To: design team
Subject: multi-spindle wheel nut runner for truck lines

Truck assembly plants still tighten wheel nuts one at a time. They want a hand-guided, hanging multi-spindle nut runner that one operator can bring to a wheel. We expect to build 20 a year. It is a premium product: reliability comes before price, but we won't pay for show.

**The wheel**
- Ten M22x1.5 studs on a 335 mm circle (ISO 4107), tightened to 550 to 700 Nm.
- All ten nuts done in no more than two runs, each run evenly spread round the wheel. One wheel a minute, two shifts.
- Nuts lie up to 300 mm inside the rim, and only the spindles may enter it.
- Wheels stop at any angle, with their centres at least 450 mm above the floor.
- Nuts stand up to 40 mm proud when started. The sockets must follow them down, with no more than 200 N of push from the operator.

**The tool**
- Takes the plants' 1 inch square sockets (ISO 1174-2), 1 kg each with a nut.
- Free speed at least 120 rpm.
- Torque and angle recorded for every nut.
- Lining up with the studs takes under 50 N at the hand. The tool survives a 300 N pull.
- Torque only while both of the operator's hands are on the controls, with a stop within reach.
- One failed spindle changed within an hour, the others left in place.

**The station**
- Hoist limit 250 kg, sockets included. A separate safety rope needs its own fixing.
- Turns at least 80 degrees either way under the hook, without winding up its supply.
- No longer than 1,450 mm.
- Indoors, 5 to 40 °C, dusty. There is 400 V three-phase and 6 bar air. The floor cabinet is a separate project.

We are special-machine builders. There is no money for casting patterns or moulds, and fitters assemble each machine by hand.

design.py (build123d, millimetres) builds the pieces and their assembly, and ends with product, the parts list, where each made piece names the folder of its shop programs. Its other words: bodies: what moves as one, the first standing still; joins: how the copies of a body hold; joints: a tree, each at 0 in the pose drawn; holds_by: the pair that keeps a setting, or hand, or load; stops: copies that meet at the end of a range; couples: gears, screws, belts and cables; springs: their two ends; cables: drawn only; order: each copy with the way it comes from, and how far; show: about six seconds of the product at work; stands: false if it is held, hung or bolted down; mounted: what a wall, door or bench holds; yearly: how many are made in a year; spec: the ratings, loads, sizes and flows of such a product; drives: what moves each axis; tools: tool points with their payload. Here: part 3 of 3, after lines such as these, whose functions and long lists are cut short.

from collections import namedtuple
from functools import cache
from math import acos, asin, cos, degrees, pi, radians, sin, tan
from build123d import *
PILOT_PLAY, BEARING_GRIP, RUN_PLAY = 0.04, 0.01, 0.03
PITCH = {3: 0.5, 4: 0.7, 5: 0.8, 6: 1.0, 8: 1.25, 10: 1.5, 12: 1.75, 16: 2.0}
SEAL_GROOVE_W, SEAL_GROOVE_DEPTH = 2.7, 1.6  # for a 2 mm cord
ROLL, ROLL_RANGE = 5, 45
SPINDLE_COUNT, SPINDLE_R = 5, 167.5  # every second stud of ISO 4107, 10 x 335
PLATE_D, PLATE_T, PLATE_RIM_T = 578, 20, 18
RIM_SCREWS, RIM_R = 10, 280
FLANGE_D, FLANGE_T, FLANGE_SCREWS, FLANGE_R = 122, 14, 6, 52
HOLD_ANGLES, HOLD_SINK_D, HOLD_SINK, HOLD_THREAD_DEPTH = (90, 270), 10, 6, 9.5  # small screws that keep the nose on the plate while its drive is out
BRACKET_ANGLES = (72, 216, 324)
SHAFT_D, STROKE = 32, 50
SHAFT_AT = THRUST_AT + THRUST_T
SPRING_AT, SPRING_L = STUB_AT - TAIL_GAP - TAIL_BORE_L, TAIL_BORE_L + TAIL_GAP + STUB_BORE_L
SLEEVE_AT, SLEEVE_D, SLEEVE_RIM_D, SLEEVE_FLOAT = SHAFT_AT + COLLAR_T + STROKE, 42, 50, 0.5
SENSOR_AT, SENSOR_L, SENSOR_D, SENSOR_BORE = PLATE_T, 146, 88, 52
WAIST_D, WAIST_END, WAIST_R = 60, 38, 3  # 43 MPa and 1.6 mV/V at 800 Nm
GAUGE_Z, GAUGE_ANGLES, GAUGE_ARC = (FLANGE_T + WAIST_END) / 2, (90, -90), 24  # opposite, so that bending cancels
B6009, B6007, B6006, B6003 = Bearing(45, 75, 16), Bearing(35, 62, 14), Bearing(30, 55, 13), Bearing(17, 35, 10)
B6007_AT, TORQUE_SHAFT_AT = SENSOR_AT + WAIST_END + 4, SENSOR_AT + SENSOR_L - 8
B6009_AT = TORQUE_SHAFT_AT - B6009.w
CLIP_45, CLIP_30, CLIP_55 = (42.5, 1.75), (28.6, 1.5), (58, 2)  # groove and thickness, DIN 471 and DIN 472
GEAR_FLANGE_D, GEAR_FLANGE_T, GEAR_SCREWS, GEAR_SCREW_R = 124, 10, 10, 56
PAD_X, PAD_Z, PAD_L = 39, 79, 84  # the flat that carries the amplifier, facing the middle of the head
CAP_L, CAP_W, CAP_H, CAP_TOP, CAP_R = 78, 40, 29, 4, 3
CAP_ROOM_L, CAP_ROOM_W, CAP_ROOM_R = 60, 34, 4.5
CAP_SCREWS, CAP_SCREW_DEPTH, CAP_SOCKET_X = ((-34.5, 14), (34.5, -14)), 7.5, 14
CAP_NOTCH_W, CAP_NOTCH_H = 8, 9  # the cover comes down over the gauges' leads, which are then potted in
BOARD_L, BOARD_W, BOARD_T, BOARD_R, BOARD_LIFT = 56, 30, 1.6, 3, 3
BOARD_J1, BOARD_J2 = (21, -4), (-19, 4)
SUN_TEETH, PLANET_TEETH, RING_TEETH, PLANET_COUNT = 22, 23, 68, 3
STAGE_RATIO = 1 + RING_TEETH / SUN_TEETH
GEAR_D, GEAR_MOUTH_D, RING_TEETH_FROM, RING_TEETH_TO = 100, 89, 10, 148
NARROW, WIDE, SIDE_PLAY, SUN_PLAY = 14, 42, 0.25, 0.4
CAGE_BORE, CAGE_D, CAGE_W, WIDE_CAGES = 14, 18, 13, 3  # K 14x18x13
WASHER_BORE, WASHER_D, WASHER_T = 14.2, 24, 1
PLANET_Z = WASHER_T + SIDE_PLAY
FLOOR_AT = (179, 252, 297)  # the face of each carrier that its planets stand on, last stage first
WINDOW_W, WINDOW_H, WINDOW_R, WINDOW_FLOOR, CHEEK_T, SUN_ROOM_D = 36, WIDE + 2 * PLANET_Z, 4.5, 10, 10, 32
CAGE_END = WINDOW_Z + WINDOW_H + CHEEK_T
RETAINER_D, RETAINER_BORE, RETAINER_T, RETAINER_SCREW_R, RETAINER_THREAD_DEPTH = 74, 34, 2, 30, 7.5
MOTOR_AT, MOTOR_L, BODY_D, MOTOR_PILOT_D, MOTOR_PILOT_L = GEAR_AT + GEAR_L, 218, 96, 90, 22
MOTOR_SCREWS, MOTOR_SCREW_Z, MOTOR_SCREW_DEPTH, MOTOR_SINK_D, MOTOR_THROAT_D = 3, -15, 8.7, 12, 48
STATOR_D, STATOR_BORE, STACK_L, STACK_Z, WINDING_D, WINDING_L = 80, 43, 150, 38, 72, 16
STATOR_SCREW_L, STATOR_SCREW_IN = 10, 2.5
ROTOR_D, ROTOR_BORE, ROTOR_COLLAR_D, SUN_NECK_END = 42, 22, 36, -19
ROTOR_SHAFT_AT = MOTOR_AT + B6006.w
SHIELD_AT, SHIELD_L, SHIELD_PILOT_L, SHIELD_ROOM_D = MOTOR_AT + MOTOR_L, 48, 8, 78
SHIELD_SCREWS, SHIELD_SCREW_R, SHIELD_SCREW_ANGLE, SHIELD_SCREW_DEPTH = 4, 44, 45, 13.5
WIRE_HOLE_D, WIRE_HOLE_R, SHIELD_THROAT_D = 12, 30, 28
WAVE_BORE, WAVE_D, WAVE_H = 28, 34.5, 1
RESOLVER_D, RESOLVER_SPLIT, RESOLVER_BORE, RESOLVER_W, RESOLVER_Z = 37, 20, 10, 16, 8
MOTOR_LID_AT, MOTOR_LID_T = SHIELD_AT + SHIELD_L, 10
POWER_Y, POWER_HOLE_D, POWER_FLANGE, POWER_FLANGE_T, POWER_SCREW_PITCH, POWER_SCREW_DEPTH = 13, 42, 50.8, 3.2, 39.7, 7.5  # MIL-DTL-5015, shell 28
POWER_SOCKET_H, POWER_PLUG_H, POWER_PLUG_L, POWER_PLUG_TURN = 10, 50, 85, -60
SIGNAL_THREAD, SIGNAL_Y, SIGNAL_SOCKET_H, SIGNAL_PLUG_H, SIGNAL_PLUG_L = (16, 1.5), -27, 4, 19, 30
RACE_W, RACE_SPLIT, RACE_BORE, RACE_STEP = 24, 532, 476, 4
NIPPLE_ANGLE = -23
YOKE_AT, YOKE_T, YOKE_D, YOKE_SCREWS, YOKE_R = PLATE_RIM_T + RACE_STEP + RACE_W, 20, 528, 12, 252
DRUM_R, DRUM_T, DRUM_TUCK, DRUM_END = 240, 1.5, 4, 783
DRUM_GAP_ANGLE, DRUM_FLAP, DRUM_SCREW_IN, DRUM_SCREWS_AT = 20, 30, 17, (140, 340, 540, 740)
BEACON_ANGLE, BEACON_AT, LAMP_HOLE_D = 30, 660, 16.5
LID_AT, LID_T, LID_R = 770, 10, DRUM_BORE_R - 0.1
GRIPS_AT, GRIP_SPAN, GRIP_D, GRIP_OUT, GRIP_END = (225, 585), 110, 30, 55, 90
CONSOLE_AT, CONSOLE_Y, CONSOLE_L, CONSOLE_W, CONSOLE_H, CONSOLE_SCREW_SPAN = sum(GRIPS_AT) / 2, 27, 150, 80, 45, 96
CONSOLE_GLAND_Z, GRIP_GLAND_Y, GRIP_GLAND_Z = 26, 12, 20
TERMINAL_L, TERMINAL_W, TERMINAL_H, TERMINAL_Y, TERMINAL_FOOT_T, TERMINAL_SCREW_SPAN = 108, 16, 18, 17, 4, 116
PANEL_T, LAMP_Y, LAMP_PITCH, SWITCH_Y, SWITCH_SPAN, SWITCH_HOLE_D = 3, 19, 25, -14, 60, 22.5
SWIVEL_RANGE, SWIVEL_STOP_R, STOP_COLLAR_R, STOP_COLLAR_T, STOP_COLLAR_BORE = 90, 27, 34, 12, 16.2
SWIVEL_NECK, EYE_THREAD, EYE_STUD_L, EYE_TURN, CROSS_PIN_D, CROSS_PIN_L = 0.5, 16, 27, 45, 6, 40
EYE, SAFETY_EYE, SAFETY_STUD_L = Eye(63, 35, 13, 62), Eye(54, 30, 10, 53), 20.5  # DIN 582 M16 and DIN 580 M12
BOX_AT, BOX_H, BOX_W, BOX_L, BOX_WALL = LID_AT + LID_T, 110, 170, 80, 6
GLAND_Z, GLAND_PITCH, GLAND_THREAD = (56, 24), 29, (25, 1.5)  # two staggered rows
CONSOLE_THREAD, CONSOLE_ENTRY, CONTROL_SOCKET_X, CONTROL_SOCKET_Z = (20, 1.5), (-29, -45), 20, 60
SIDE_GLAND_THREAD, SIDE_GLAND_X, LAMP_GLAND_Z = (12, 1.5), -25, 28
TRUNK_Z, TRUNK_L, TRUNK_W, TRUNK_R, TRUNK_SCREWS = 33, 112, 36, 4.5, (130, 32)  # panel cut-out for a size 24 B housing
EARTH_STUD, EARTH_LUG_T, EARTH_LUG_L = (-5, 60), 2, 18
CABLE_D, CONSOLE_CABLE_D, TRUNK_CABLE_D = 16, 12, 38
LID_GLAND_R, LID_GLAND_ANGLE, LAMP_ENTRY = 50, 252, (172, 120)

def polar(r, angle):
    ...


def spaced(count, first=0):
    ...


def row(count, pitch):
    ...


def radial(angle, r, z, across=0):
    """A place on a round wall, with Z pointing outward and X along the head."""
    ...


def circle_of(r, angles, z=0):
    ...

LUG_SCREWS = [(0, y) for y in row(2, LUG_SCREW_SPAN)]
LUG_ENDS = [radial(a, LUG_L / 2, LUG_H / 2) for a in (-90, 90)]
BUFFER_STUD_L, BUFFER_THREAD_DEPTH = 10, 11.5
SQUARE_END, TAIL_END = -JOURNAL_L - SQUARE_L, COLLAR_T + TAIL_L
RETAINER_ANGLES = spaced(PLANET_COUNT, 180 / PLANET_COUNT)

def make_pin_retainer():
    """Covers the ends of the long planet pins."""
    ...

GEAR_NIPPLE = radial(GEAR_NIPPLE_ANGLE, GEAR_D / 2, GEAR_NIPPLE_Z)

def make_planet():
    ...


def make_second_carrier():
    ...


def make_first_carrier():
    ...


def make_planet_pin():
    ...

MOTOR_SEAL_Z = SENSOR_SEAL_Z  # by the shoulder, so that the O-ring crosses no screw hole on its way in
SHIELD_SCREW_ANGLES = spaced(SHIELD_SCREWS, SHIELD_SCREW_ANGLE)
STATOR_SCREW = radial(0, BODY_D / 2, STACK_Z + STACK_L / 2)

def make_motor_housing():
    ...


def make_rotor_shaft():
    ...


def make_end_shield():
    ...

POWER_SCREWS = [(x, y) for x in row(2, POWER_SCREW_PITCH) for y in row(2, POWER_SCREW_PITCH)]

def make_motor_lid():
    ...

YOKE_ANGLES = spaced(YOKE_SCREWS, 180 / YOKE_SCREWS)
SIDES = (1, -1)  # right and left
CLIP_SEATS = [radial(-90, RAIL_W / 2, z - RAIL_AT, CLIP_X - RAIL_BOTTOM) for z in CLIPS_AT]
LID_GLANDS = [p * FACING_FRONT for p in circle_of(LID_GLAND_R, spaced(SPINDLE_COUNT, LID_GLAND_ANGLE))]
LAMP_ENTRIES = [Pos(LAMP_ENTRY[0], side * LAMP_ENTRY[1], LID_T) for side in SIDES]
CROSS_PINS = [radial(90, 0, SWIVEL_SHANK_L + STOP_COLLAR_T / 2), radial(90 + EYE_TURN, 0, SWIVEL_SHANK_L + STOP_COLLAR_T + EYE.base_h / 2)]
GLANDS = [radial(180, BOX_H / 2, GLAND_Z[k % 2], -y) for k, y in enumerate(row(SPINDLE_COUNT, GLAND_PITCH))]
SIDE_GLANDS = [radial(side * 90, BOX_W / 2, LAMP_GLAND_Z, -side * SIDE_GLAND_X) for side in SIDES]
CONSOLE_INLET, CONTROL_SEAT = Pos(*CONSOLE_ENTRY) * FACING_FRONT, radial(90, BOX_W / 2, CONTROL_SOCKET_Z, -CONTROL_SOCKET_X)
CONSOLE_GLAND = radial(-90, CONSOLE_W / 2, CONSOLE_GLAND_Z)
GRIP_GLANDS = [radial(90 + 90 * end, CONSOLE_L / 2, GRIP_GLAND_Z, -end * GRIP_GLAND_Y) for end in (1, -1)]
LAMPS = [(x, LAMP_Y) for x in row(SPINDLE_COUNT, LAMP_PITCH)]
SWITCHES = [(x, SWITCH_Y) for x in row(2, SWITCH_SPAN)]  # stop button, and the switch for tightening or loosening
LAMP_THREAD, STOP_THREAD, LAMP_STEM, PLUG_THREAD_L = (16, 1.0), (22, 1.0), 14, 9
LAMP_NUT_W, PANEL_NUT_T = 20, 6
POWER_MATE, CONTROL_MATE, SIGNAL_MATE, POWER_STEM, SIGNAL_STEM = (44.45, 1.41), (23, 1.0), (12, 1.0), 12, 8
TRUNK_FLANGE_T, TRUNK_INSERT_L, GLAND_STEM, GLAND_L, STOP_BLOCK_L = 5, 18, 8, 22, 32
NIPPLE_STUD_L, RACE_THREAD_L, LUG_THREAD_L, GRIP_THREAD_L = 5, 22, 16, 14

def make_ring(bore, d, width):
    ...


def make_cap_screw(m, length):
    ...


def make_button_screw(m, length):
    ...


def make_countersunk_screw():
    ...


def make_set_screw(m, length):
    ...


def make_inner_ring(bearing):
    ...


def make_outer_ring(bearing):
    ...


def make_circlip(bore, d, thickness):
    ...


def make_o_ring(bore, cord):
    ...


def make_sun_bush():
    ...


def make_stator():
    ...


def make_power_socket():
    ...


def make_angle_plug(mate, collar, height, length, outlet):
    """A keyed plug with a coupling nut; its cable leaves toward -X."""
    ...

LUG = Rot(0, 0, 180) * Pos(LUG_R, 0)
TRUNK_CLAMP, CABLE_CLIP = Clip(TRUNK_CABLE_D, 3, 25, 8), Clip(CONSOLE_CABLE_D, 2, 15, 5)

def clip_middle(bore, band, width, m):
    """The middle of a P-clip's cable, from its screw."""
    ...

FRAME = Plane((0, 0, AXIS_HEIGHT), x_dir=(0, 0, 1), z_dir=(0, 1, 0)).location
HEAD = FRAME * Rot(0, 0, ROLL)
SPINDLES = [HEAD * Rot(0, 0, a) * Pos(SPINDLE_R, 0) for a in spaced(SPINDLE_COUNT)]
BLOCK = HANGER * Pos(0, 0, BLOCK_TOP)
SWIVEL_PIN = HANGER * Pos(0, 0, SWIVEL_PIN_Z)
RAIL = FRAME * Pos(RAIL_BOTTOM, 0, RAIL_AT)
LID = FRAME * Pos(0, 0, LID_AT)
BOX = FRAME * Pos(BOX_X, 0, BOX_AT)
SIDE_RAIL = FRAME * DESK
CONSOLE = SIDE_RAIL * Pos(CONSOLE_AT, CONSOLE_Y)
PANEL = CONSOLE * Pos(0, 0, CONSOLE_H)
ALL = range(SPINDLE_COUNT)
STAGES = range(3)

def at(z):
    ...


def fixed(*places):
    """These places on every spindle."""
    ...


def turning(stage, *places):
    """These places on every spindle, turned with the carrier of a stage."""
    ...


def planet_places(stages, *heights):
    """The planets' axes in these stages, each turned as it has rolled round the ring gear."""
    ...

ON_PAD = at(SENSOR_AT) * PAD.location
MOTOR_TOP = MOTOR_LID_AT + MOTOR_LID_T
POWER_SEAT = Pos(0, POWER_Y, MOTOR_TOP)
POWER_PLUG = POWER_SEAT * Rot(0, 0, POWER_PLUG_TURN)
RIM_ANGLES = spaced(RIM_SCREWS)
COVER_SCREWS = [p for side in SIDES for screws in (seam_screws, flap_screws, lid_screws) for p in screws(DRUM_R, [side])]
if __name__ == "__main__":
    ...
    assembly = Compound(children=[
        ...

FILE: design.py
        *[p * make_ring(CAGE_BORE, CAGE_D, CAGE_W) for p in planet_places([0], *[WINDOW_H / 2 + z - CAGE_W / 2 for z in row(WIDE_CAGES, WIDE / WIDE_CAGES)])],  # Wide planet cage
        *[p * make_ring(WASHER_BORE, WASHER_D, WASHER_T) for p in planet_places([0], 0, WINDOW_H - WASHER_T)],  # Wide planet washer
        *[p * make_pin_retainer() for p in turning(0, at(TORQUE_SHAFT_AT + CAGE_END))],  # Pin retainer
        *[p * make_button_screw(4, 8) for p in turning(0, *circle_of(RETAINER_SCREW_R, RETAINER_ANGLES, TORQUE_SHAFT_AT + CAGE_END + RETAINER_T))],  # Retainer screw
        *[p * make_second_carrier() for p in turning(1, at(FLOOR_AT[1]))],  # Second carrier
        *[p * make_first_carrier() for p in turning(2, at(FLOOR_AT[2]))],  # First carrier
        *[p * make_planet() for p in planet_places([1, 2], PLANET_Z)],  # Planet
        *[p * make_planet_pin() for p in planet_places([1, 2], 0)],  # Planet pin
        *[p * make_ring(CAGE_BORE, CAGE_D, CAGE_W) for p in planet_places([1, 2], PLANET_Z + (NARROW - CAGE_W) / 2)],  # Needle cage
        *[p * make_ring(WASHER_BORE, WASHER_D, WASHER_T) for p in planet_places([1, 2], 0)],  # Planet washer
        *[p * make_sun_bush() for p in fixed(*[at(z) for z in FLOOR_AT])],  # Sun bush

        *[p * make_motor_housing() for p in fixed(at(MOTOR_AT))],  # Motor housing
        *[p * make_o_ring(86, 2) for p in fixed(at(MOTOR_AT + MOTOR_SEAL_Z + SEAL_GROOVE_W / 2))],  # Motor O-ring
        *[p * make_countersunk_screw() for p in fixed(*[radial(a, GEAR_D / 2 - (MOTOR_SINK_D - 11.2) / 2, MOTOR_AT + MOTOR_SCREW_Z) for a in spaced(MOTOR_SCREWS)])],  # Motor screw
        *[p * make_stator() for p in fixed(at(MOTOR_AT + STACK_Z))],  # Stator
        *[p * make_set_screw(5, STATOR_SCREW_L) for p in fixed(at(MOTOR_AT) * STATOR_SCREW)],  # Stator screw
        *[p * make_ring(ROTOR_BORE, ROTOR_D, STACK_L) for p in fixed(at(MOTOR_AT + STACK_Z))],  # Rotor
        *[p * make_rotor_shaft() for p in turning(3, at(ROTOR_SHAFT_AT))],  # Rotor shaft
        *[p * make_inner_ring(B6006) for p in fixed(at(MOTOR_AT))],  # Front motor bearing inner
        *[p * make_outer_ring(B6006) for p in fixed(at(MOTOR_AT))],  # Front motor bearing outer
        *[p * make_circlip(CLIP_30[0], 35, CLIP_30[1]) for p in turning(3, at(MOTOR_AT - CLIP_30[1]))],  # Rotor circlip
        *[p * make_circlip(49, CLIP_55[0], CLIP_55[1]) for p in fixed(at(MOTOR_AT - CLIP_55[1]))],  # Housing circlip
        *[p * make_inner_ring(B6003) for p in fixed(at(SHIELD_AT - SHIELD_PILOT_L))],  # Rear motor bearing inner
        *[p * make_outer_ring(B6003) for p in fixed(at(SHIELD_AT - SHIELD_PILOT_L))],  # Rear motor bearing outer
        *[p * make_ring(WAVE_BORE, WAVE_D, WAVE_H) for p in fixed(at(SHIELD_AT - SHIELD_PILOT_L + B6003.w))],  # Wave washer
        *[p * make_end_shield() for p in fixed(at(SHIELD_AT))],  # End shield
        *[p * make_ring(RESOLVER_BORE, RESOLVER_SPLIT, RESOLVER_W) for p in fixed(at(SHIELD_AT + RESOLVER_Z))],  # Resolver rotor
        *[p * make_ring(RESOLVER_SPLIT + 0.6, RESOLVER_D - PILOT_PLAY, RESOLVER_W) for p in fixed(at(SHIELD_AT + RESOLVER_Z))],  # Resolver stator
        *[p * make_motor_lid() for p in fixed(at(MOTOR_LID_AT))],  # Motor lid
        *[p * make_cap_screw(4, 70) for p in fixed(*circle_of(SHIELD_SCREW_R, SHIELD_SCREW_ANGLES, MOTOR_TOP))],  # Shield screw
        *[p * make_power_socket() for p in fixed(POWER_SEAT)],  # Power socket
        *[p * make_cap_screw(3, 10) for p in fixed(*[POWER_SEAT * Pos(*q, POWER_FLANGE_T) for q in POWER_SCREWS])],  # Power socket screw
        *[p * make_angle_plug(POWER_MATE, POWER_SOCKET_H, POWER_PLUG_H, POWER_PLUG_L, 30) for p in fixed(POWER_PLUG)],  # Power plug
    ])


# ---- The product

def copies(piece, count, k=0):
    """The names of the k-th set of count copies of a piece."""
    return [f"{piece}-{k * count + j + 1}" for j in range(count)]


def one(piece, k):
    return f"{piece}-{k + 1}"


def spot(place, x=0, y=0, z=0):
    return [round(v, 3) for v in (place * Pos(x, y, z)).position]


def way(place, x=0, y=0, z=1):
    return [round(v, 5) for v in (place * Pos(x, y, z)).position - place.position]


def made(folder, material, finish, **more):
    return {"folder": folder, "material": material, "finish": finish, **more}


def bought(name, finish=None, grams=None, *threads, **more):
    given = {"bought": name, "finish": finish, "grams": grams, "threads": list(threads), **more}
    return {key: value for key, value in given.items() if value}


def thread(male, size, start, end, place=Pos()):
    d, pitch = size if isinstance(size, tuple) else (size, PITCH[size])
    return {"male": male, "d": d, "pitch": pitch, "from": spot(place, z=start), "to": spot(place, z=end)}


ALU, ALU_SHEET, ALLOY, CASE_STEEL = "aluminium 6061-T6", "aluminium 5052-H32", "alloy steel 42CrMo4", "case-hardening steel 16MnCr5"
STAINLESS, BLACK, YELLOW, BLACK_ALU = "stainless steel 304", "blackened steel", "#d6a514 paint", "black anodised"
# Roll bearing and motor kit are made to order by their makers; their sizes and ratings are ours, not a catalogue's
ROLL_BEARING = "four-point wire race ball bearing 476x578x28, aluminium rings"
MOTOR = "frameless brushless servo motor 80x150, 560 V, 6.8 Nm, 13.7 Nm peak, 10000 rpm, with thermistor"
RESOLVER = "frameless resolver size 15"
REAR, FRONT, UP, DOWN, RIGHT, LEFT = [0, 1, 0], [0, -1, 0], [0, 0, 1], [0, 0, -1], [1, 0, 0], [-1, 0, 0]

PIECES = {
    "Face plate": made("face_plate", ALU, "aluminium"),
    "Steering ring": made("steering_ring", STAINLESS, "chrome"),
    "Ring bracket": made("ring_bracket", STAINLESS, "stainless steel"),
    "Stop lug": made("stop_lug", ALU, "aluminium"),
    "Nose": made("nose", ALLOY, BLACK),
    "Output shaft": made("output_shaft", CASE_STEEL, "steel"),
    "Thrust washer": made("thrust_washer", "phosphor bronze", "bronze"),
    "Sleeve washer": made("sleeve_washer", "phosphor bronze", "bronze"),
    "Spring": made("spring", "spring steel", "steel"),
    "Drive sleeve": made("drive_sleeve", ALLOY, "steel"),
    "Torque shaft": made("torque_shaft", ALLOY, "steel"),
    "Bearing keeper": made("bearing_keeper", "steel DC01", "steel"),
    "Pin retainer": made("pin_retainer", "steel DC01", "steel"),
    "Transducer housing": made("transducer_housing", "aluminium 7075-T6", BLACK_ALU),
    "Amplifier cover": made("amplifier_cover", ALU, BLACK_ALU),
    "Amplifier board": made("amplifier_board", "FR4", "green plastic"),
    "Ring gear": made("ring_gear", ALLOY, BLACK),
    "Wide planet": made("wide_planet", CASE_STEEL, "steel"),
    "Planet": made("planet", CASE_STEEL, "steel"),
    "Second carrier": made("second_carrier", CASE_STEEL, "steel"),
    "First carrier": made("first_carrier", CASE_STEEL, "steel"),
    "Planet pin": made("planet_pin", "bearing steel 100Cr6", "steel"),
    "Motor housing": made("motor_housing", ALU, BLACK_ALU),
    "Rotor shaft": made("rotor_shaft", CASE_STEEL, "steel"),
    "End shield": made("end_shield", ALU, BLACK_ALU),
    "Motor lid": made("motor_lid", ALU, BLACK_ALU),
    "Yoke": made("yoke", ALU, "aluminium"),
    "Rail": made("rail", ALU, "aluminium"),
    "Spine": made("spine", "mild steel S235", "zinc steel"),
    "Seam strap": made("seam_strap", "mild steel S235", "zinc steel"),
    "Right drum cover": made("right_drum_cover", ALU_SHEET, YELLOW),
    "Left drum cover": made("left_drum_cover", ALU_SHEET, YELLOW),
    "Rear lid": made("rear_lid", ALU_SHEET, YELLOW),
    "Cable guard": made("cable_guard", ALU_SHEET, YELLOW),
    "Hanger plate": made("hanger_plate", "structural steel S355", "zinc steel"),
    "Swivel block": made("swivel_block", "steel C45", "zinc steel"),
    "Swivel pin": made("swivel_pin", ALLOY, "zinc steel"),
    "Stop collar": made("stop_collar", "structural steel S355", "zinc steel"),
    "Panel box": made("panel_box", ALU, BLACK_ALU),
    "Box cover": made("box_cover", ALU_SHEET, BLACK_ALU),
    "Side rail": made("side_rail", ALU, "aluminium"),
    "Console box": made("console_box", ALU, BLACK_ALU),
    "Panel": made("panel", ALU_SHEET, BLACK_ALU),

    "Stator": bought(MOTOR, "copper", 3900),
    "Rotor": bought(MOTOR, "steel", 1150),
    "Resolver stator": bought(RESOLVER, "steel", 60),
    "Resolver rotor": bought(RESOLVER, "copper", 25),
    "Strain gauge": bought("strain gauge torque rosette, half bridge 2 x 1000 ohm, encapsulated", "orange plastic", 1),
    "Roll bearing inner": bought(ROLL_BEARING, "dark grey paint", 3100, *[thread(False, 8, RACE_W, 0, p) for p in circle_of(YOKE_R, YOKE_ANGLES)], material="aluminium"),
    "Roll bearing outer": bought(ROLL_BEARING, "dark grey paint", 3000, *[thread(False, 6, 0, RACE_THREAD_L, p) for p in circle_of(RIM_R, RIM_ANGLES)],
                                 *[thread(False, 6, RACE_W, RACE_W - LUG_THREAD_L, LUG * Pos(*p)) for p in LUG_SCREWS],
                                 thread(False, 6, 0, -NIPPLE_STUD_L - 3, radial(NIPPLE_ANGLE, PLATE_D / 2, RACE_W / 2)), material="aluminium"),
    "Swivel bearing lower": bought("thrust ball bearing 51105, 25x42x11", "steel", 24),
    "Swivel bearing upper": bought("thrust ball bearing 51105, 25x42x11", "steel", 32),
    "Swivel bush": bought("wrapped bronze bush 25x28x30", "bronze", 32),
    "Carrier bearing inner": bought("ball bearing 6009-2RS, 45x75x16", "steel", 85),
    "Carrier bearing outer": bought("ball bearing 6009-2RS, 45x75x16", "steel", 160),
    "Sleeve bearing inner": bought("ball bearing 6007-2RS, 35x62x14", "steel", 55),
    "Sleeve bearing outer": bought("ball bearing 6007-2RS, 35x62x14", "steel", 100),
    "Front motor bearing inner": bought("ball bearing 6006-2RZ, 30x55x13, low-friction seals", "steel", 40),
    "Front motor bearing outer": bought("ball bearing 6006-2RZ, 30x55x13, low-friction seals", "steel", 75),
    "Rear motor bearing inner": bought("ball bearing 6003-2RZ, 17x35x10, low-friction seals", "steel", 13),
    "Rear motor bearing outer": bought("ball bearing 6003-2RZ, 17x35x10, low-friction seals", "steel", 26),
    "Wave washer": bought("wave washer for ball bearings 28x34.5x0.4, 2.5 mm free, 58 N/mm", BLACK, 1, material="spring steel"),
    "Front bush": bought("bronze bush ISO 4379 32x40x30, with solid lubricant", "bronze", 110, material="phosphor bronze"),
    "Rear bush": bought("bronze bush ISO 4379 32x38x30, with solid lubricant", "bronze", 80, material="phosphor bronze"),
    "Sun bush": bought("flanged bronze bush 8x10x7.5", "bronze", 3, material="phosphor bronze"),
    "Wide planet cage": bought("needle roller cage K 14x18x13", "steel", 7),
    "Needle cage": bought("needle roller cage K 14x18x13", "steel", 7),

    "Wide planet washer": bought("bronze thrust washer 14x24x1", "bronze", 3, material="phosphor bronze"),
    "Planet washer": bought("bronze thrust washer 14x24x1", "bronze", 3, material="phosphor bronze"),
    "Long planet pin": bought("hardened and ground pin 14 h6 x 65, 60 HRC", "steel", 78),
    "Wiper": bought("steel-cased wiper 32x45x7, NBR lip", "zinc steel", 20),
    "Carrier circlip": bought("circlip DIN 471 45x1.75", BLACK, 7, flexible=True, material="spring steel"),
    "Rotor circlip": bought("circlip DIN 471 30x1.5", BLACK, 3, flexible=True, material="spring steel"),
    "Housing circlip": bought("circlip DIN 472 55x2", BLACK, 8, flexible=True, material="spring steel"),
    "Pilot O-ring": bought("ORING 58x2"),
    "Motor O-ring": bought("ORING 86x2"),
    "Roll stop": bought("polyurethane buffer 25x20 with M6 stud", "black rubber", 18, thread(True, 6, 0, -BUFFER_STUD_L)),
    **{name: bought("grease nipple DIN 71412 A M6", "zinc steel", 3, thread(True, 6, 0, -NIPPLE_STUD_L)) for name in ("Grease nipple", "Gearbox nipple")},
    "Eye nut": bought("lifting eye nut DIN 582 M16, 700 kg, drilled with its pin", "zinc steel", 240, thread(False, EYE_THREAD, 0, EYE.base_h)),
    "Safety eye": bought("lifting eye bolt DIN 580 M12, 340 kg, thread lock", "zinc steel", 180, thread(True, 12, 0, -SAFETY_STUD_L)),
    "Trunk clamp": bought("rubber-lined steel P-clip 38x25", "zinc steel", 45),
    "Cable clip": bought("rubber-lined steel P-clip 12x15", "zinc steel", 10),
    "Control grip": bought("control handle 110 with start button, 24 V, two contacts", "black plastic", 350,
                           *[thread(False, 8, 0, GRIP_THREAD_L, Pos(x, 0)) for x in row(2, GRIP_SPAN)]),
    "Drum lamp": bought("LED signal lamp 24 V 1 W, yellow dome, M16, with plug", "#f5cf12 plastic", 25, thread(True, LAMP_THREAD, 0, -LAMP_STEM)),
    "Result lamp": bought("LED indicator 24 V 0.5 W, green and red, M16", "green plastic", 12, thread(True, LAMP_THREAD, 0, -LAMP_STEM)),
    "Stop button": bought("emergency stop button 22 mm, two NC contacts, 24 V 2 A", "red plastic", 50, thread(True, STOP_THREAD, 0, -LAMP_STEM)),
    "Direction switch": bought("selector switch 22 mm, tighten or loosen, 24 V 2 A", "black plastic", 40, thread(True, STOP_THREAD, 0, -LAMP_STEM)),
    **{name: bought("panel nut M22x1", "black plastic", 3, thread(False, STOP_THREAD, 0, PANEL_NUT_T)) for name in ("Stop button nut", "Direction switch nut")},
    "Terminal block": bought("spring terminal block, 26 ways, 24 V 6 A", "grey plastic", 45),
    "Lamp nut": bought("panel nut M16x1", "black plastic", 2, thread(False, LAMP_THREAD, 0, PANEL_NUT_T)),
    "Trunk socket": bought("heavy-duty connector size 24 B, bulkhead housing with four 4-way 40 A 830 V and two 36-way signal modules", "grey paint", 520),
    "Control socket": bought("M23 signal socket, 26 pins, 24 V 2 A", "nickel", 55, thread(True, CONSOLE_THREAD, 0, -GLAND_STEM)),
    "Spindle cable gland": bought("cable gland M25x1.5", "nickel", 45, thread(True, GLAND_THREAD, 0, -GLAND_STEM)),
    "Console cable gland": bought("cable gland M20x1.5", "nickel", 30, thread(True, CONSOLE_THREAD, 0, -GLAND_STEM)),
    "Control cable gland": bought("GLAND M12"),
    "Power socket": bought("flanged socket MIL-DTL-5015 28-11, 4 power and 18 signal contacts, 700 V 23 A, earth bonded to its shell", "nickel", 90,
                           thread(True, POWER_MATE, POWER_SOCKET_H, POWER_SOCKET_H + PLUG_THREAD_L)),
    "Power plug": bought("angle plug MIL-DTL-5015 28-11, keyed, with cable clamp, 700 V 23 A", "nickel", 200, thread(False, POWER_MATE, POWER_SOCKET_H, POWER_SOCKET_H + PLUG_THREAD_L)),
    "Signal socket": bought("M12 panel socket, 5 pins, with leads", "nickel", 15, thread(True, SIGNAL_THREAD, 0, -SIGNAL_STEM),
                            thread(True, SIGNAL_MATE, SIGNAL_SOCKET_H, SIGNAL_SOCKET_H + PLUG_THREAD_L)),
    "Signal plug": bought("M12 angle plug, keyed, 5 pins", "black plastic", 15, thread(False, SIGNAL_MATE, SIGNAL_SOCKET_H, SIGNAL_SOCKET_H + PLUG_THREAD_L)),
    "Earth lug": bought("earth ring lug M5, 6 mm2, with toothed washer", "copper", 3),
    "Board spacer": bought("nylon spacer 3.2x6x3", "white plastic", 0.1, material="PA6"),
    "Dowel": bought("ISO2338 8x16"),
    "Swivel stop": bought("ISO2338 8x16"),
    "Spring guide": bought("ISO2338 12x90"),
    "Cross pin": bought("slotted spring pin ISO 8752 6x40", BLACK, 5, material="spring steel"),
    **{name: bought(size, BLACK) for name, size in {
        "Nose screw": "ISO4762 M8x40 grade 12.9", "Gearbox screw": "ISO4762 M6x20 grade 12.9", "Yoke screw": "ISO4762 M8x40", "Box screw": "ISO4762 M10x35",
        "Rim screw": "ISO4762 M6x35", "Shield screw": "ISO4762 M4x70", "Amplifier screw": "ISO4762 M4x35", "Socket screw": "ISO4762 M4x12",
        "Panel screw": "ISO4762 M4x12", "Box cover screw": "ISO4762 M4x12", "Board screw": "ISO4762 M3x10", "Earth screw": "ISO4762 M5x8",
        "Power socket screw": "ISO4762 M3x10", "Terminal screw": "ISO4762 M3x10", "Clamp screw": "ISO4762 M8x16", "Clip screw": "ISO4762 M5x10"}.items()},
    **{name: bought(size + " with thread lock", BLACK) for name, size in {
        "Holding screw": "ISO4762 M5x16", "Block screw": "ISO4762 M8x20", "Grip screw": "ISO4762 M8x30", "Rail screw": "ISO4762 M10x30", "Side rail screw": "ISO4762 M5x30",
        "Console screw": "ISO4762 M6x16", "Lug screw": "ISO4762 M6x40", "Spine screw": "ISO7380 M6x16", "Cover screw": "ISO7380 M5x8", "Guard screw": "ISO7380 M5x10",
        "Retainer screw": "ISO7380 M4x8", "Motor screw": "ISO10642 M5x12", "Plug screw": "ISO4026 M8x30", "Stator screw": "ISO4026 M5x10"}.items()},
    "Hanger bolt": bought("ISO4017 M12x85", "zinc steel"),
    "Hanger washer": bought("ISO7089 M12", "zinc steel"),
    "Hanger nut": bought("ISO7040 M12", "zinc steel"),
}

# How many copies of each piece hang with the frame, roll with the head, stand still in each spindle, and turn with its torque shaft.
IN_FRAME = {
    "Swivel bearing upper": 1, "Swivel block": 1, "Swivel bush": 1, "Swivel stop": 1, "Hanger plate": 2, "Hanger washer": 4, "Block screw": 4, "Hanger bolt": 2,
    "Hanger nut": 2, "Rail": 1, "Safety eye": 1, "Trunk clamp": 2, "Clamp screw": 2, "Cable clip": 2, "Clip screw": 2, "Spine": 1, "Spine screw": 4,
    "Yoke": 1, "Rail screw": 2, "Yoke screw": YOKE_SCREWS, "Roll bearing inner": 1, "Right drum cover": 1, "Left drum cover": 1, "Seam strap": 1,
    "Cover screw": len(COVER_SCREWS), "Drum lamp": 2, "Lamp nut": 7, "Rear lid": 1, "Cable guard": 1, "Guard screw": 4,
    "Panel box": 1, "Box screw": 2, "Box cover": 1, "Box cover screw": 4, "Earth lug": 1, "Earth screw": 1, "Trunk socket": 1, "Socket screw": 4, "Control socket": 1,
    "Spindle cable gland": 2 * SPINDLE_COUNT, "Control cable gland": 6, "Console cable gland": 2,
    "Side rail": 1, "Side rail screw": 4, "Control grip": 2, "Grip screw": 4, "Console box": 1, "Console screw": 2, "Terminal block": 1, "Terminal screw": 2,
    "Panel": 1, "Panel screw": 4, "Result lamp": SPINDLE_COUNT, "Stop button": 1, "Stop button nut": 1, "Direction switch": 1, "Direction switch nut": 1}
IN_HEAD = {
    "Face plate": 1, "Plug screw": 3, "Roll bearing outer": 1, "Grease nipple": 1, "Stop lug": 1, "Lug screw": 2, "Roll stop": 2, "Steering ring": 1,
    "Ring bracket": 3, "Rim screw": RIM_SCREWS}
IN_SPINDLE = {
    "Nose": 1, "Nose screw": FLANGE_SCREWS, "Holding screw": len(HOLD_ANGLES), "Wiper": 1, "Front bush": 1, "Rear bush": 1, "Thrust washer": 1, "Sleeve washer": 1, "Pilot O-ring": 2,
    "Transducer housing": 1, "Strain gauge": 2, "Dowel": 4, "Carrier bearing outer": 1, "Sleeve bearing outer": 1, "Bearing keeper": 1,
    "Board spacer": 2, "Amplifier board": 1, "Board screw": 2, "Amplifier cover": 1, "Amplifier screw": 2, "Signal socket": 2, "Signal plug": 2,
    "Ring gear": 1, "Gearbox screw": GEAR_SCREWS, "Gearbox nipple": 1, "Motor housing": 1, "Motor O-ring": 1, "Motor screw": MOTOR_SCREWS, "Stator": 1, "Stator screw": 1,
    "Front motor bearing outer": 1, "Housing circlip": 1, "Rear motor bearing outer": 1, "Wave washer": 1, "End shield": 1, "Resolver stator": 1, "Motor lid": 1,
    "Shield screw": SHIELD_SCREWS, "Power socket": 1, "Power socket screw": 4, "Power plug": 1}
ON_TORQUE_SHAFT = {
    "Drive sleeve": 1, "Spring": 1, "Spring guide": 1, "Carrier bearing inner": 1, "Carrier circlip": 1, "Sleeve bearing inner": 1, "Pin retainer": 1, "Retainer screw": PLANET_COUNT}
CARRIERS = ("Torque shaft", "Second carrier", "First carrier", "Rotor shaft")


def all_of(counts, k=0):
    return [name for piece, count in counts.items() for name in copies(piece, count, k)]


def member(k, stage):
    """The body and joint of a stage's carrier on spindle k."""
    return ("spindle", "second carrier", "first carrier", "rotor")[stage] + f" {k + 1}"


def planet_set(k, stage):
    """The planets of a stage, their pins, their needle cages and their washers."""
    if stage == 0:
        return [copies(piece, count * PLANET_COUNT, k) for piece, count in (("Wide planet", 1), ("Long planet pin", 1), ("Wide planet cage", WIDE_CAGES), ("Wide planet washer", 2))]
    return [copies(piece, PLANET_COUNT, 2 * k + stage - 1) for piece in ("Planet", "Planet pin", "Needle cage", "Planet washer")]


def sun_bush(k, stage):
    return copies("Sun bush", len(STAGES), k)[stage]


def planet_joint(k, stage, j):
    return f"planet {k + 1}{'cba'[stage]}{j + 1}"


def spindle_bodies(k):
    bodies = {member(k, stage): [one(CARRIERS[stage], k), sun_bush(k, stage), *sum(planet_set(k, stage)[1:], [])] for stage in STAGES}
    bodies[member(k, 0)] += all_of(ON_TORQUE_SHAFT, k)
    bodies[member(k, 3)] = [one(p, k) for p in ("Rotor shaft", "Rotor", "Front motor bearing inner", "Rotor circlip", "Rear motor bearing inner", "Resolver rotor")]
    bodies[f"slide {k + 1}"] = [one("Output shaft", k)]
    return bodies | {planet_joint(k, stage, j): [planet] for stage in STAGES for j, planet in enumerate(planet_set(k, stage)[0])}


def spindle_joints(k):
    s = SPINDLES[k]
    joints = [{"name": member(k, stage), "type": "hinge", "on": "head", "moves": member(k, stage), "at": spot(s, z=z), "axis": REAR}
              for stage, z in enumerate((B6009_AT, FLOOR_AT[1], FLOOR_AT[2], MOTOR_AT))]
    joints.append({"name": f"slide {k + 1}", "type": "slide", "on": member(k, 0), "moves": f"slide {k + 1}", "at": spot(s, z=SLEEVE_AT), "axis": REAR, "range": [0, STROKE]})
    for stage in STAGES:
        for j, place in enumerate(planet_places([stage], NARROW / 2)[k * PLANET_COUNT:(k + 1) * PLANET_COUNT]):
            joints.append({"name": planet_joint(k, stage, j), "type": "hinge", "on": member(k, stage), "moves": planet_joint(k, stage, j), "at": spot(place), "axis": REAR})
    return joints


def spindle_couples(k):
    couples = []
    for stage in STAGES:
        planets = planet_set(k, stage)[0]
        couples += [{"follows": planet_joint(k, stage, j), "drive": member(k, stage), "ratio": -RING_TEETH / PLANET_TEETH,
                     "between": [planet, one("Ring gear", k)], "planet": True} for j, planet in enumerate(planets)]
        couples.append({"follows": member(k, stage + 1), "drive": member(k, stage), "ratio": STAGE_RATIO, "between": [one(CARRIERS[stage + 1], k), planets[0]], "planet": True})
    return couples


def spindle_joins(k):
    pressed = [(p, "Nose") for p in ("Wiper", "Front bush", "Rear bush")] + [("Stator", "Motor housing")]  # the housing is warmed to take the stator
    pressed += [(p, "Torque shaft") for p in ("Carrier bearing inner", "Sleeve bearing inner")]
    pressed += [(p, "Rotor shaft") for p in ("Front motor bearing inner", "Rear motor bearing inner")]
    glued = [("Spring guide", "Torque shaft"), ("Rotor", "Rotor shaft"), ("Resolver stator", "End shield"), ("Resolver rotor", "Rotor shaft")]
    # Dowels are only tapped in (m6 in H7); the next flange keeps them captive, as the retainer does the long planet pins
    return [*[[one(a, k), one(b, k), "press"] for a, b in pressed], *[[one(a, k), one(b, k), "glue"] for a, b in glued],
            *[[gauge, one("Transducer housing", k), "glue"] for gauge in copies("Strain gauge", 2, k)],
            *[[dowel, one("Transducer housing", k), "press"] for dowel in copies("Dowel", 4, k)],
            *[[sun_bush(k, stage), one(CARRIERS[stage], k), "press"] for stage in STAGES],
            *[[pin, one(CARRIERS[stage], k), "press"] for stage in (1, 2) for pin in planet_set(k, stage)[1]]]


def put(names, direction=None, travel=None, **more):
    step = {"put": [names] if isinstance(names, str) else list(names)}
    return step | ({"from": direction, "travel": travel} if direction else {}) | more


def spindle_steps(k):
    """One nose and one drive, each built on the bench."""
    s, turned_s = SPINDLES[k], turning(0, Pos())[k]
    n, inward = lambda piece: one(piece, k), way(s, -1, 0, 0)
    bearing = lambda name: [n(name + " inner"), n(name + " outer")]
    (nose_seal, sensor_seal), (sensor_socket, motor_socket) = copies("Pilot O-ring", 2, k), copies("Signal socket", 2, k)
    wide, long_pins, wide_cages, wide_washers = planet_set(k, 0)
    steps = [{"group": f"nose {k + 1}", "steps": [
        put(n("Nose")), put(n("Rear bush"), FRONT, 170), put(n("Front bush"), FRONT, 45), put(n("Wiper"), FRONT, 15),
        put(n("Thrust washer"), REAR, 210), put(n("Output shaft"), REAR, 440), put(nose_seal, REAR, 15),
        put(n("Sleeve washer"), REAR, 10), put(n("Drive sleeve"), REAR, 115), put(n("Spring"), REAR, 130)]}]
    steps += [{"group": wide[j].lower(), "steps": [put(wide[j]), *[put(cage, REAR, 50) for cage in wide_cages[WIDE_CAGES * j:WIDE_CAGES * (j + 1)]]]} for j in range(PLANET_COUNT)]
    into_window = [way(turned_s, *polar(1, a), 0) for a in spaced(PLANET_COUNT)]
    steps.append({"group": f"torque shaft {k + 1}", "steps": [
        put(n("Torque shaft")), put(sun_bush(k, 0), REAR, 70),
        *[step for j, side in enumerate(into_window) for step in (
            put(wide_washers[2 * j], side, 30), put("@" + wide[j].lower(), side, 30), put(wide_washers[2 * j + 1], side, 30), put(long_pins[j], REAR, 70))],
        put(n("Pin retainer"), REAR, 10), put(copies("Retainer screw", PLANET_COUNT, k), REAR, 15), put(n("Bearing keeper"), FRONT, 170),
        put(bearing("Carrier bearing"), FRONT, 170), put(n("Carrier circlip"), FRONT, 150), put(bearing("Sleeve bearing"), FRONT, 90), put(n("Spring guide"), FRONT, 40)]})
    for stage in (1, 2):
        planets, pins, cages, washers = planet_set(k, stage)
        steps += [{"group": pins[j].lower(), "steps": [put(pins[j]), put(cages[j], FRONT, 35), put(planets[j], FRONT, 35), put(washers[j], FRONT, 20)]} for j in range(PLANET_COUNT)]
        steps.append({"group": member(k, stage), "steps": [put(n(CARRIERS[stage])), put(sun_bush(k, stage), REAR, 15), *[put("@" + pin.lower(), REAR, 20) for pin in pins]]})
    steps.append({"group": f"motor lid {k + 1}", "steps": [
        put(n("Motor lid")), put(motor_socket, REAR, 15), put(n("Power socket"), REAR, 20), put(copies("Power socket screw", 4, k), REAR, 25)]})
    steps.append({"group": f"motor {k + 1}", "steps": [
        put(n("Motor housing")), put(bearing("Front motor bearing"), FRONT, 40), put(n("Housing circlip"), FRONT, 30),
        put(n("Rotor shaft"), REAR, 335), put(n("Rotor circlip"), FRONT, 75), put([n("Stator"), n("Rotor")], REAR, 250), put(n("Stator screw"), way(s, 1, 0, 0), 15),
        put(bearing("Rear motor bearing"), REAR, 40), put(n("Wave washer"), REAR, 30), put(n("End shield"), REAR, 40), put([n("Resolver rotor"), n("Resolver stator")], REAR, 45),
        put(f"@motor lid {k + 1}", REAR, 10), put(copies("Shield screw", SHIELD_SCREWS, k), REAR, 75), put(n("Motor O-ring"), FRONT, 70)]})
    steps.append({"group": f"amplifier cover {k + 1}", "steps": [put(n("Amplifier cover")), put(sensor_socket, inward, 15)]})
    steps.append({"group": f"drive {k + 1}", "steps": [
        put(n("Transducer housing")), put(copies("Dowel", 4, k)[:2], FRONT, 15), put(copies("Dowel", 4, k)[2:], REAR, 15),
        *[put(gauge, way(s, *polar(1, a), 0), 40) for gauge, a in zip(copies("Strain gauge", 2, k), GAUGE_ANGLES)],
        put(f"@torque shaft {k + 1}", REAR, 240), put(n("Ring gear"), REAR, 85), put(copies("Gearbox screw", GEAR_SCREWS, k), REAR, 30),
        put(n("Gearbox nipple"), way(s * GEAR_NIPPLE), 15),
        put("@" + member(k, 1), REAR, 185), put("@" + member(k, 2), REAR, 125), put(f"@motor {k + 1}", REAR, 75),
        *[put(screw, way(s, *polar(1, a), 0), 20) for screw, a in zip(copies("Motor screw", MOTOR_SCREWS, k), spaced(MOTOR_SCREWS))],
        put(copies("Board spacer", 2, k), inward, 25), put(n("Amplifier board"), inward, 25), put(copies("Board screw", 2, k), inward, 25),
        put(f"@amplifier cover {k + 1}", inward, 30), put(copies("Amplifier screw", 2, k), inward, 40),
        put(copies("Signal plug", 2, k)[0], inward, 15), put(sensor_seal, FRONT, 40)]})
    return steps


def cover_screws(start, end):
    """Each of these screws goes in square to the drum."""
    return [put(one("Cover screw", k), way(FRAME * COVER_SCREWS[k]), 15) for k in range(start, end)]


def rim_screws(on_bracket):
    return [one("Rim screw", k) for k, a in enumerate(RIM_ANGLES) if (a in BRACKET_ANGLES) == on_bracket]


def cover_steps(k, name):
    outward = way(FRAME, *polar(1, SIDES[k] * BEACON_ANGLE), 0)
    return [put(name), put(one("Drum lamp", k), outward, 20), put(one("Lamp nut", k), [-v for v in outward], 20)]


HALF_SCREWS, COVER_DRAW = len(COVER_SCREWS) // 2, DRUM_TUCK + 9  # drawn back past the heads of the yoke's screws
OUTWARD, UNDER = way(SIDE_RAIL), way(SIDE_RAIL, z=-1)
SMALL_GLANDS = copies("Control cable gland", 6)
ORDER = [
    *[step for k in ALL for step in spindle_steps(k)],
    {"group": "steering ring", "steps": [put("Steering ring-1"), put(copies("Ring bracket", 3), FRONT, 30)]},
    {"group": "roll stops", "steps": [put("Stop lug-1"), *[put(buffer, way(HEAD * LUG * p), 15) for buffer, p in zip(copies("Roll stop", 2), LUG_ENDS)]]},
    {"group": "backbone", "steps": [
        put("Rail-1"), put("Spine-1", DOWN, 20), put(copies("Spine screw", 4), DOWN, 20), put("Yoke-1", FRONT, 20), put(copies("Rail screw", 2), FRONT, 45),
        put("Safety eye-1", UP, 25), put(copies("Trunk clamp", 2), UP, 10), put(copies("Clamp screw", 2), UP, 50)]},
    {"group": "right half", "steps": [*cover_steps(0, "Right drum cover-1"), put("Seam strap-1", UP, 15), *cover_screws(0, len(DRUM_SCREWS_AT))]},
    {"group": "left half", "steps": cover_steps(1, "Left drum cover-1")},
    {"group": "lid", "steps": [put("Rear lid-1"), put(copies("Spindle cable gland", SPINDLE_COUNT, 1), FRONT, 15), put(SMALL_GLANDS[2:4], REAR, 15)]},
    {"group": "box", "steps": [
        put("Panel box-1"), put(copies("Spindle cable gland", SPINDLE_COUNT), DOWN, 15), put(SMALL_GLANDS[0], RIGHT, 15), put(SMALL_GLANDS[1], LEFT, 15),
        put("Console cable gland-1", FRONT, 15), put("Control socket-1", RIGHT, 15),
        put("Trunk socket-1", UP, 25), put(copies("Socket screw", 4), UP, 15), put("Earth lug-1", REAR, 80), put("Earth screw-1", REAR, 85)]},
    {"group": "console", "steps": [
        put("Console box-1"), put(SMALL_GLANDS[4], FRONT, 15), put(SMALL_GLANDS[5], REAR, 15), put("Console cable gland-2", way(CONSOLE * CONSOLE_GLAND), 15),
        put("Terminal block-1", OUTWARD, 45), put(copies("Terminal screw", 2), OUTWARD, 50)]},
    {"group": "panel", "steps": [
        put("Panel-1"), put([*copies("Result lamp", SPINDLE_COUNT), "Stop button-1", "Direction switch-1"], OUTWARD, 40), put(copies("Lamp nut", 7)[2:], UNDER, 20),
        put(["Stop button nut-1", "Direction switch nut-1"], UNDER, 35)]},
    {"group": "controls", "steps": [
        put("Side rail-1"), put("@console", OUTWARD, 10), put(copies("Console screw", 2), OUTWARD, 60), put("@panel", OUTWARD, 40), put(copies("Panel screw", 4), OUTWARD, 15),
        put(copies("Control grip", 2), OUTWARD, 20), put(copies("Grip screw", 4), UNDER, 35)]},
    {"group": "swivel", "steps": [
        put("Swivel block-1"), put("Swivel bush-1", UP, 35), put("Swivel stop-1", UP, 15), put(["Swivel bearing lower-1", "Swivel bearing upper-1"], DOWN, 15),
        put("Swivel pin-1", DOWN, 80), put("Stop collar-1", UP, 35), put("Cross pin-1", REAR, 60), put("Eye nut-1", UP, 25), put("Cross pin-2", way(SWIVEL_PIN * CROSS_PINS[1]), 45),
        put("Hanger plate-1", RIGHT, 10), put(copies("Block screw", 2, 0), RIGHT, 25), put("Hanger plate-2", LEFT, 10), put(copies("Block screw", 2, 1), LEFT, 25)]},
    put("Face plate-1"), put(copies("Plug screw", 3), FRONT, 25),
    put(["Roll bearing outer-1", "Roll bearing inner-1"], REAR, 20), put("Grease nipple-1", way(HEAD, *polar(1, NIPPLE_ANGLE), 0), 15),
    put("@roll stops", REAR, 15), put(copies("Lug screw", 2), REAR, 45), put(rim_screws(False), FRONT, 40),
    *[step for k in ALL for step in (put(f"@drive {k + 1}", REAR, 190), put(f"@nose {k + 1}", FRONT, 150), put(copies("Holding screw", len(HOLD_ANGLES), k), FRONT, 25), put(copies("Nose screw", FLANGE_SCREWS, k), FRONT, 50))],
    put([*copies("Power plug", SPINDLE_COUNT), *[copies("Signal plug", 2, k)[1] for k in ALL]], REAR, 20),
    put("@backbone", REAR, 670), put(copies("Yoke screw", YOKE_SCREWS), REAR, 45),
    put("@lid", REAR, 30), put("@box", REAR, 40), put(copies("Box screw", 2), REAR, 115), put("Box cover-1", REAR, 10), put(copies("Box cover screw", 4), REAR, 15),
    put("Cable guard-1", REAR, 90), put(copies("Guard screw", 4), REAR, 15),
    put("@right half", path=[[0, COVER_DRAW, 0], [450, 0, 0]]), *cover_screws(len(DRUM_SCREWS_AT), HALF_SCREWS),
    put("@left half", path=[[0, COVER_DRAW, 0], [-450, 0, 0]]), *cover_screws(HALF_SCREWS, len(COVER_SCREWS)),
    put("@controls", OUTWARD, 20), put(copies("Side rail screw", 4), OUTWARD, 35), put(copies("Cable clip", 2), LEFT, 10), put(copies("Clip screw", 2), LEFT, 25),
    put("@steering ring", FRONT, 80), put(rim_screws(True), FRONT, 40),
    put("@swivel", UP, 60), put(copies("Hanger washer", 2, 0), LEFT, 10), put(copies("Hanger bolt", 2), LEFT, 90),
    put(copies("Hanger washer", 2, 1), RIGHT, 25), put(copies("Hanger nut", 2), RIGHT, 25)]


def cable(d, finish, *points):
    """Each point: its body, the place that it is measured in, where it lies there and which way it runs."""
    return {"d": d, "finish": finish, "through": [[body, spot(place, *where), way(place, *along)] for body, place, where, along in points]}


def wound(body, place, turns):
    """Points of a cable that winds about the roll axis, from radius, angle and station; the first and the last only lead it."""
    points = [Vector(*polar(r, a), z) for r, a, z in turns]
    return [(body, place, tuple(p), tuple((after - before).normalized())) for before, p, after in zip(points, points[1:], points[2:])]


X, Y, Z, BACK_X, BACK_Y, BACK_Z = (1, 0, 0), (0, 1, 0), (0, 0, 1), (-1, 0, 0), (0, -1, 0), (0, 0, -1)
TRUNK_PINS_X, GLAND_TIP, GLAND_FOOT = BOX_H / 2 - TRUNK_INSERT_L, (0, 0, GLAND_L + 2), (0, 0, -GLAND_STEM - 2)
GLAND_OF = (0, 1, 3, 4, 2)  # the box gland that each spindle's cable takes, counted from the left
SPIRAL = [(152, 35, 674), (128, 80, 671), (104, 130, 668), (84, 175, 673), (LID_GLAND_R, LID_GLAND_ANGLE, 700)]  # it opens and closes with the roll
OVER_DRUM = [(250, -105, 405), (250, -90, 404), (248, -64, 382), (248, -40, 368), (248, -25, 400), (254, -15, 445), (269, -7, 510)]


def through_gland(place, inward=True):
    points = [("frame", place, p, BACK_Z if inward else Z) for p in (GLAND_TIP, GLAND_FOOT)]
    return points if inward else points[::-1]


def gauge_lead(s, side):
    """Round the waist, and through the notch of the amplifier cover."""
    waist, pad, board_top = s * at(SENSOR_AT + GAUGE_Z), s * ON_PAD, BOARD_LIFT + BOARD_T
    round_waist = [("head", waist, (*polar(WAIST_D / 2 + lift, side * a), 0), (*polar(1, side * (a + 90)), 0)) for lift, a in ((1, 90 + GAUGE_ARC / 2), (2, 130), (4, 155))]
    return cable(1.5, "grey rubber", *round_waist, ("head", pad, (-CAP_L / 2 - 3, 2 * side, CAP_NOTCH_H - 2), X), ("head", pad, (-CAP_ROOM_L / 2, 2 * side, CAP_NOTCH_H - 2), X),
                 ("head", pad, (BOARD_J2[0], BOARD_J2[1] + 2 * side, board_top + 1), X))


def spindle_cables(k):
    s, pad, spoke = SPINDLES[k], SPINDLES[k] * ON_PAD, Rot(0, 0, spaced(SPINDLE_COUNT)[k])
    lid_gland, box_gland = LID * LID_GLANDS[k], BOX * GLANDS[GLAND_OF[k]]
    _, gland_y, gland_z = GLANDS[GLAND_OF[k]].position
    lead_x, lead_z, board_top = -PAD_X - CAP_H - SIGNAL_PLUG_H, SENSOR_AT + PAD_Z + CAP_SOCKET_X + SIGNAL_PLUG_L, BOARD_LIFT + BOARD_T
    along_motor = polar(GEAR_D / 2 + 3, 210)
    return [
        cable(CABLE_D, "black rubber", ("head", s * POWER_PLUG, (-POWER_PLUG_L, 0, POWER_PLUG_H), BACK_X), *wound("head", HEAD * spoke, SPIRAL[:4]),
              *wound("frame", FRAME * spoke, SPIRAL[2:]), *through_gland(lid_gland), ("frame", LID, (LID_GLANDS[k].position.X + 56, LID_GLANDS[k].position.Y, LID_T + GLAND_Z[0]), X),
              *through_gland(box_gland), ("frame", BOX, (TRUNK_PINS_X, 0.75 * gland_y, min(gland_z, TRUNK_Z + 9)), X)),
        cable(5, "grey rubber", ("head", s, (lead_x, 0, lead_z), Z), ("head", s, (*along_motor, MOTOR_AT - 40), Z), ("head", s, (*along_motor, SHIELD_AT - 40), Z),
              ("head", s, (-SIGNAL_PLUG_L - 25, SIGNAL_Y, MOTOR_TOP - 6), Z), ("head", s, (-SIGNAL_PLUG_L, SIGNAL_Y, MOTOR_TOP + SIGNAL_PLUG_H), X)),
        cable(7, "orange rubber", ("head", s, (0, WIRE_HOLE_R, MOTOR_AT + STACK_Z + STACK_L + WINDING_L), Z), ("head", s, (0, WIRE_HOLE_R, SHIELD_AT + RESOLVER_Z + RESOLVER_W), Z),
              ("head", s, (0, WIRE_HOLE_R - 2, MOTOR_TOP - POWER_STEM), Z)),
        cable(2, "grey rubber", ("head", s, (4, POWER_Y, SHIELD_AT + RESOLVER_Z + RESOLVER_W), Z), ("head", s, (4, POWER_Y, MOTOR_TOP - POWER_STEM), Z)),
        cable(2, "grey rubber", ("head", s, (0, SIGNAL_Y, MOTOR_TOP - SIGNAL_STEM), BACK_Z), ("head", s, (0, SIGNAL_Y / 2, MOTOR_TOP - POWER_STEM + SIGNAL_Y / 2), Y),
              ("head", s, (0, 0, MOTOR_TOP - POWER_STEM), Z)),
        cable(2, "grey rubber", ("head", pad, (*BOARD_J1, board_top), Z), ("head", pad, (CAP_SOCKET_X + 4, -2, CAP_H - SIGNAL_STEM), Z)),
        *[gauge_lead(s, side) for side in SIDES]]


def lamp_cable(k):
    side, lamp = SIDES[k], FRAME * radial(SIDES[k] * BEACON_ANGLE, DRUM_R, BEACON_AT)
    return cable(5, "grey rubber", ("frame", lamp, (0, 0, -LAMP_STEM), BACK_Z), ("frame", lamp, (20, 0, -LAMP_STEM - 20), X), *through_gland(LID * LAMP_ENTRIES[k], inward=False),
                 ("frame", LID, (LAMP_ENTRY[0] + 25, side * (LAMP_ENTRY[1] + 3), LID_T + GLAND_L + 27), X),
                 ("frame", BOX, (SIDE_GLAND_X - 22, side * (BOX_W / 2 + GLAND_L + 24), LAMP_GLAND_Z + 4), X),
                 *through_gland(BOX * SIDE_GLANDS[k]), ("frame", BOX, (TRUNK_PINS_X, side * (TRUNK_L / 2 - 5), LAMP_GLAND_Z), X))


def grip_cable(k):
    end = -SIDES[k]
    foot_x = end * (CONSOLE_L / 2 + GLAND_L + 2 + CONSOLE_Y)
    return cable(6, "grey rubber", ("frame", CONSOLE, (foot_x, GRIP_GLAND_Y - CONSOLE_Y, GRIP_GLAND_Z), Y), *through_gland(CONSOLE * GRIP_GLANDS[k]),
                 ("frame", CONSOLE, (end * TERMINAL_L / 2, GRIP_GLAND_Y, GRIP_GLAND_Z), (-end, 0, 0)))


TERMINAL_SIDE, TERMINAL_TOP = TERMINAL_Y - TERMINAL_W / 2, BOX_WALL + TERMINAL_H
LEADS = ((-1, "red rubber"), (1, "black rubber"))
PANEL_CABLES = [
    cable(4, "green rubber", ("frame", BOX, (EARTH_STUD[0] + EARTH_LUG_L, EARTH_STUD[1], BOX_WALL + 3), X), ("frame", BOX, (TRUNK_PINS_X, TRUNK_L / 2 - 4, TRUNK_Z - 14), (2, -1, 1))),
    cable(CONSOLE_CABLE_D, "grey rubber", ("frame", CONSOLE, (0, TERMINAL_SIDE, TERMINAL_TOP - 4), BACK_Y), *through_gland(CONSOLE * CONSOLE_GLAND, inward=False),
          *wound("frame", FRAME, OVER_DRUM), *[("frame", RAIL * p, (x, *clip_middle(*CABLE_CLIP)), X) for p in CLIP_SEATS for x in row(2, CABLE_CLIP.width)],
          *through_gland(BOX * CONSOLE_INLET), ("frame", BOX, (CONSOLE_ENTRY[0] + 18, 10, BOX_L - 9), (1, 3, 0)), ("frame", BOX * CONTROL_SEAT, (0, 0, -GLAND_STEM), Z)),
    *[cable(2, colour, ("frame", PANEL, (x + 2 * side, y, PANEL_T - LAMP_STEM), BACK_Z), ("frame", CONSOLE, (x + 2 * side, y, TERMINAL_TOP), BACK_Z))
      for x, y in LAMPS for side, colour in LEADS],
    *[cable(2, "yellow rubber", ("frame", PANEL, (x + dx, y + 9, PANEL_T - STOP_BLOCK_L + 4), Y), ("frame", CONSOLE, (x + dx, TERMINAL_SIDE, TERMINAL_TOP - 4), Y))
      for (x, y), count in zip(SWITCHES, (4, 2)) for dx in row(count, 3)]]


def each(joint, value):
    return {f"{joint} {k + 1}": value for k in ALL}


product = {
    "name": "Five-spindle wheel nut runner",
    "yearly": 20,
    "pieces": PIECES,
    "bodies": {
        "eye": ["Swivel pin-1", "Eye nut-1", "Stop collar-1", *copies("Cross pin", 2), "Swivel bearing lower-1"],
        "frame": all_of(IN_FRAME),
        "head": all_of(IN_HEAD) + [name for k in ALL for name in all_of(IN_SPINDLE, k)],
        **{name: parts for k in ALL for name, parts in spindle_bodies(k).items()}},
    "joins": [
        *[[name, "Swivel block-1", "press"] for name in ("Swivel bush-1", "Swivel stop-1")],
        *[[pin, "Swivel pin-1", "press"] for pin in copies("Cross pin", 2)],
        *[[bracket, "Steering ring-1", "weld"] for bracket in copies("Ring bracket", 3)],  # TIG, ground and polished; the ring's own butt is welded too
        *[join for k in ALL for join in spindle_joins(k)]],
    "joints": [
        {"name": "swivel", "type": "hinge", "on": "eye", "moves": "frame", "at": spot(BLOCK), "axis": UP, "range": [-SWIVEL_RANGE, SWIVEL_RANGE]},
        {"name": "roll", "type": "hinge", "on": "frame", "moves": "head", "at": spot(FRAME, z=PLATE_RIM_T + RACE_W / 2), "axis": REAR,
         "range": [-ROLL_RANGE - ROLL, ROLL_RANGE - ROLL], "holds_by": "hand"},
        *[joint for k in ALL for joint in spindle_joints(k)]],
    "stops": [
        *[{"joint": "swivel", "at": side * SWIVEL_RANGE, "between": ["Stop collar-1", "Swivel stop-1"]} for side in SIDES],
        {"joint": "roll", "at": -ROLL_RANGE - ROLL, "between": ["Roll stop-1", "Yoke-1"]},
        {"joint": "roll", "at": ROLL_RANGE - ROLL, "between": ["Roll stop-2", "Yoke-1"]},
        *[{"joint": f"slide {k + 1}", "at": end, "between": [one("Output shaft", k), one(piece, k)]} for k in ALL for end, piece in ((0, "Thrust washer"), (STROKE, "Drive sleeve"))]],
    "couples": [couple for k in ALL for couple in spindle_couples(k)],
    "springs": [{"copy": one("Spring", k), "from": [f"slide {k + 1}", spot(SPINDLES[k], z=SPRING_AT)], "to": [member(k, 0), spot(SPINDLES[k], z=SPRING_AT + SPRING_L)]} for k in ALL],
    "drives": [{"joint": member(k, 0), "by": [one("Stator", k), one("Rotor", k)], "rated": 400, "peak": 800, "speed": 870, "brake": False} for k in ALL],
    "tools": [{"on": one("Output shaft", k), "at": spot(SPINDLES[k], z=SHAFT_AT + SQUARE_END), "payload_kg": 1} for k in ALL],  # a socket with its nut
    # Supply: the cabinet (400 V three-phase, all fuses, five servo channels, controller, safety relay) is left out; all lines end at the trunk and control sockets.
    # 560 V, 12.5 A lasting and 25 A peak for a second, from each servo channel: hybrid cable (4 x 2.5 mm2 and 14 screened signal cores) > power plug > stator. Two cores: its thermistor.
    # Earth: trunk socket > each hybrid cable > shell of the power socket > motor; trunk socket > lug in the panel box > frame, over masked faces.
    # 7 V 10 kHz, 60 mA, from each servo channel: six cores > resolver, with sine and cosine back to the channel, which also counts the nut's angle by it.
    # 15 V, 40 mA, from each servo channel: five cores (supply, ground, torque, zero, calibration) > M12 lead > amplifier board, whose 5 V feeds the gauge bridge.
    #   The spindles have no brakes and no fans.
    # 24 V, 0.3 A, from the controller: trunk socket > two drum lamps by a two-core cable each; control socket > console cable (25 cores) > terminal block >
    #   five result lamps and the switch for tightening or loosening.
    # 24 V, 0.1 A, from the safety relay: the same cable > both start buttons and the two contacts of the stop button, which take the torque off all five channels.
    # The plant's trunk cable comes down beside the hoist and is held in the two clamps on the rail. A lead with several cores is drawn as one cable
    "cables": [*[c for k in ALL for c in spindle_cables(k)], *[c(k) for k in range(2) for c in (lamp_cable, grip_cable)], *PANEL_CABLES],
    "order": ORDER,
    "show": [
        {"move": {"swivel": 20, "roll": -23}, "seconds": 0.8},
        {"move": {"swivel": 0, **each("slide", 40)}, "seconds": 0.8},
        {"move": {**each("spindle", 720), **each("slide", 5)}, "seconds": 1.4, "steady": True},
        {"light": True, "move": each("slide", 0), "seconds": 0.3},
        {"move": {"roll": 13}, "seconds": 0.8},
        {"move": each("slide", 40), "seconds": 0.5},
        {"move": {**each("spindle", 1440), **each("slide", 5)}, "seconds": 1.4, "steady": True},
        {"move": {"roll": 0, **each("slide", 0)}, "seconds": 0.6}],
    "stands": False,
    "mounted": ["Eye nut-1"],  # it swings on the hook of the plant's hoist, with the plant's safety rope on the safety eye
    "spec": {
        "grams": 170000,
        "mates": [["Face plate-1", f"holes {2 * SPINDLE_R * sin(pi / SPINDLE_COUNT):.1f}"]],  # neighbours of five on the 335 circle
        "loads": [{"joint": member(k, 0), "newton_metres": 700} for k in ALL]},
}
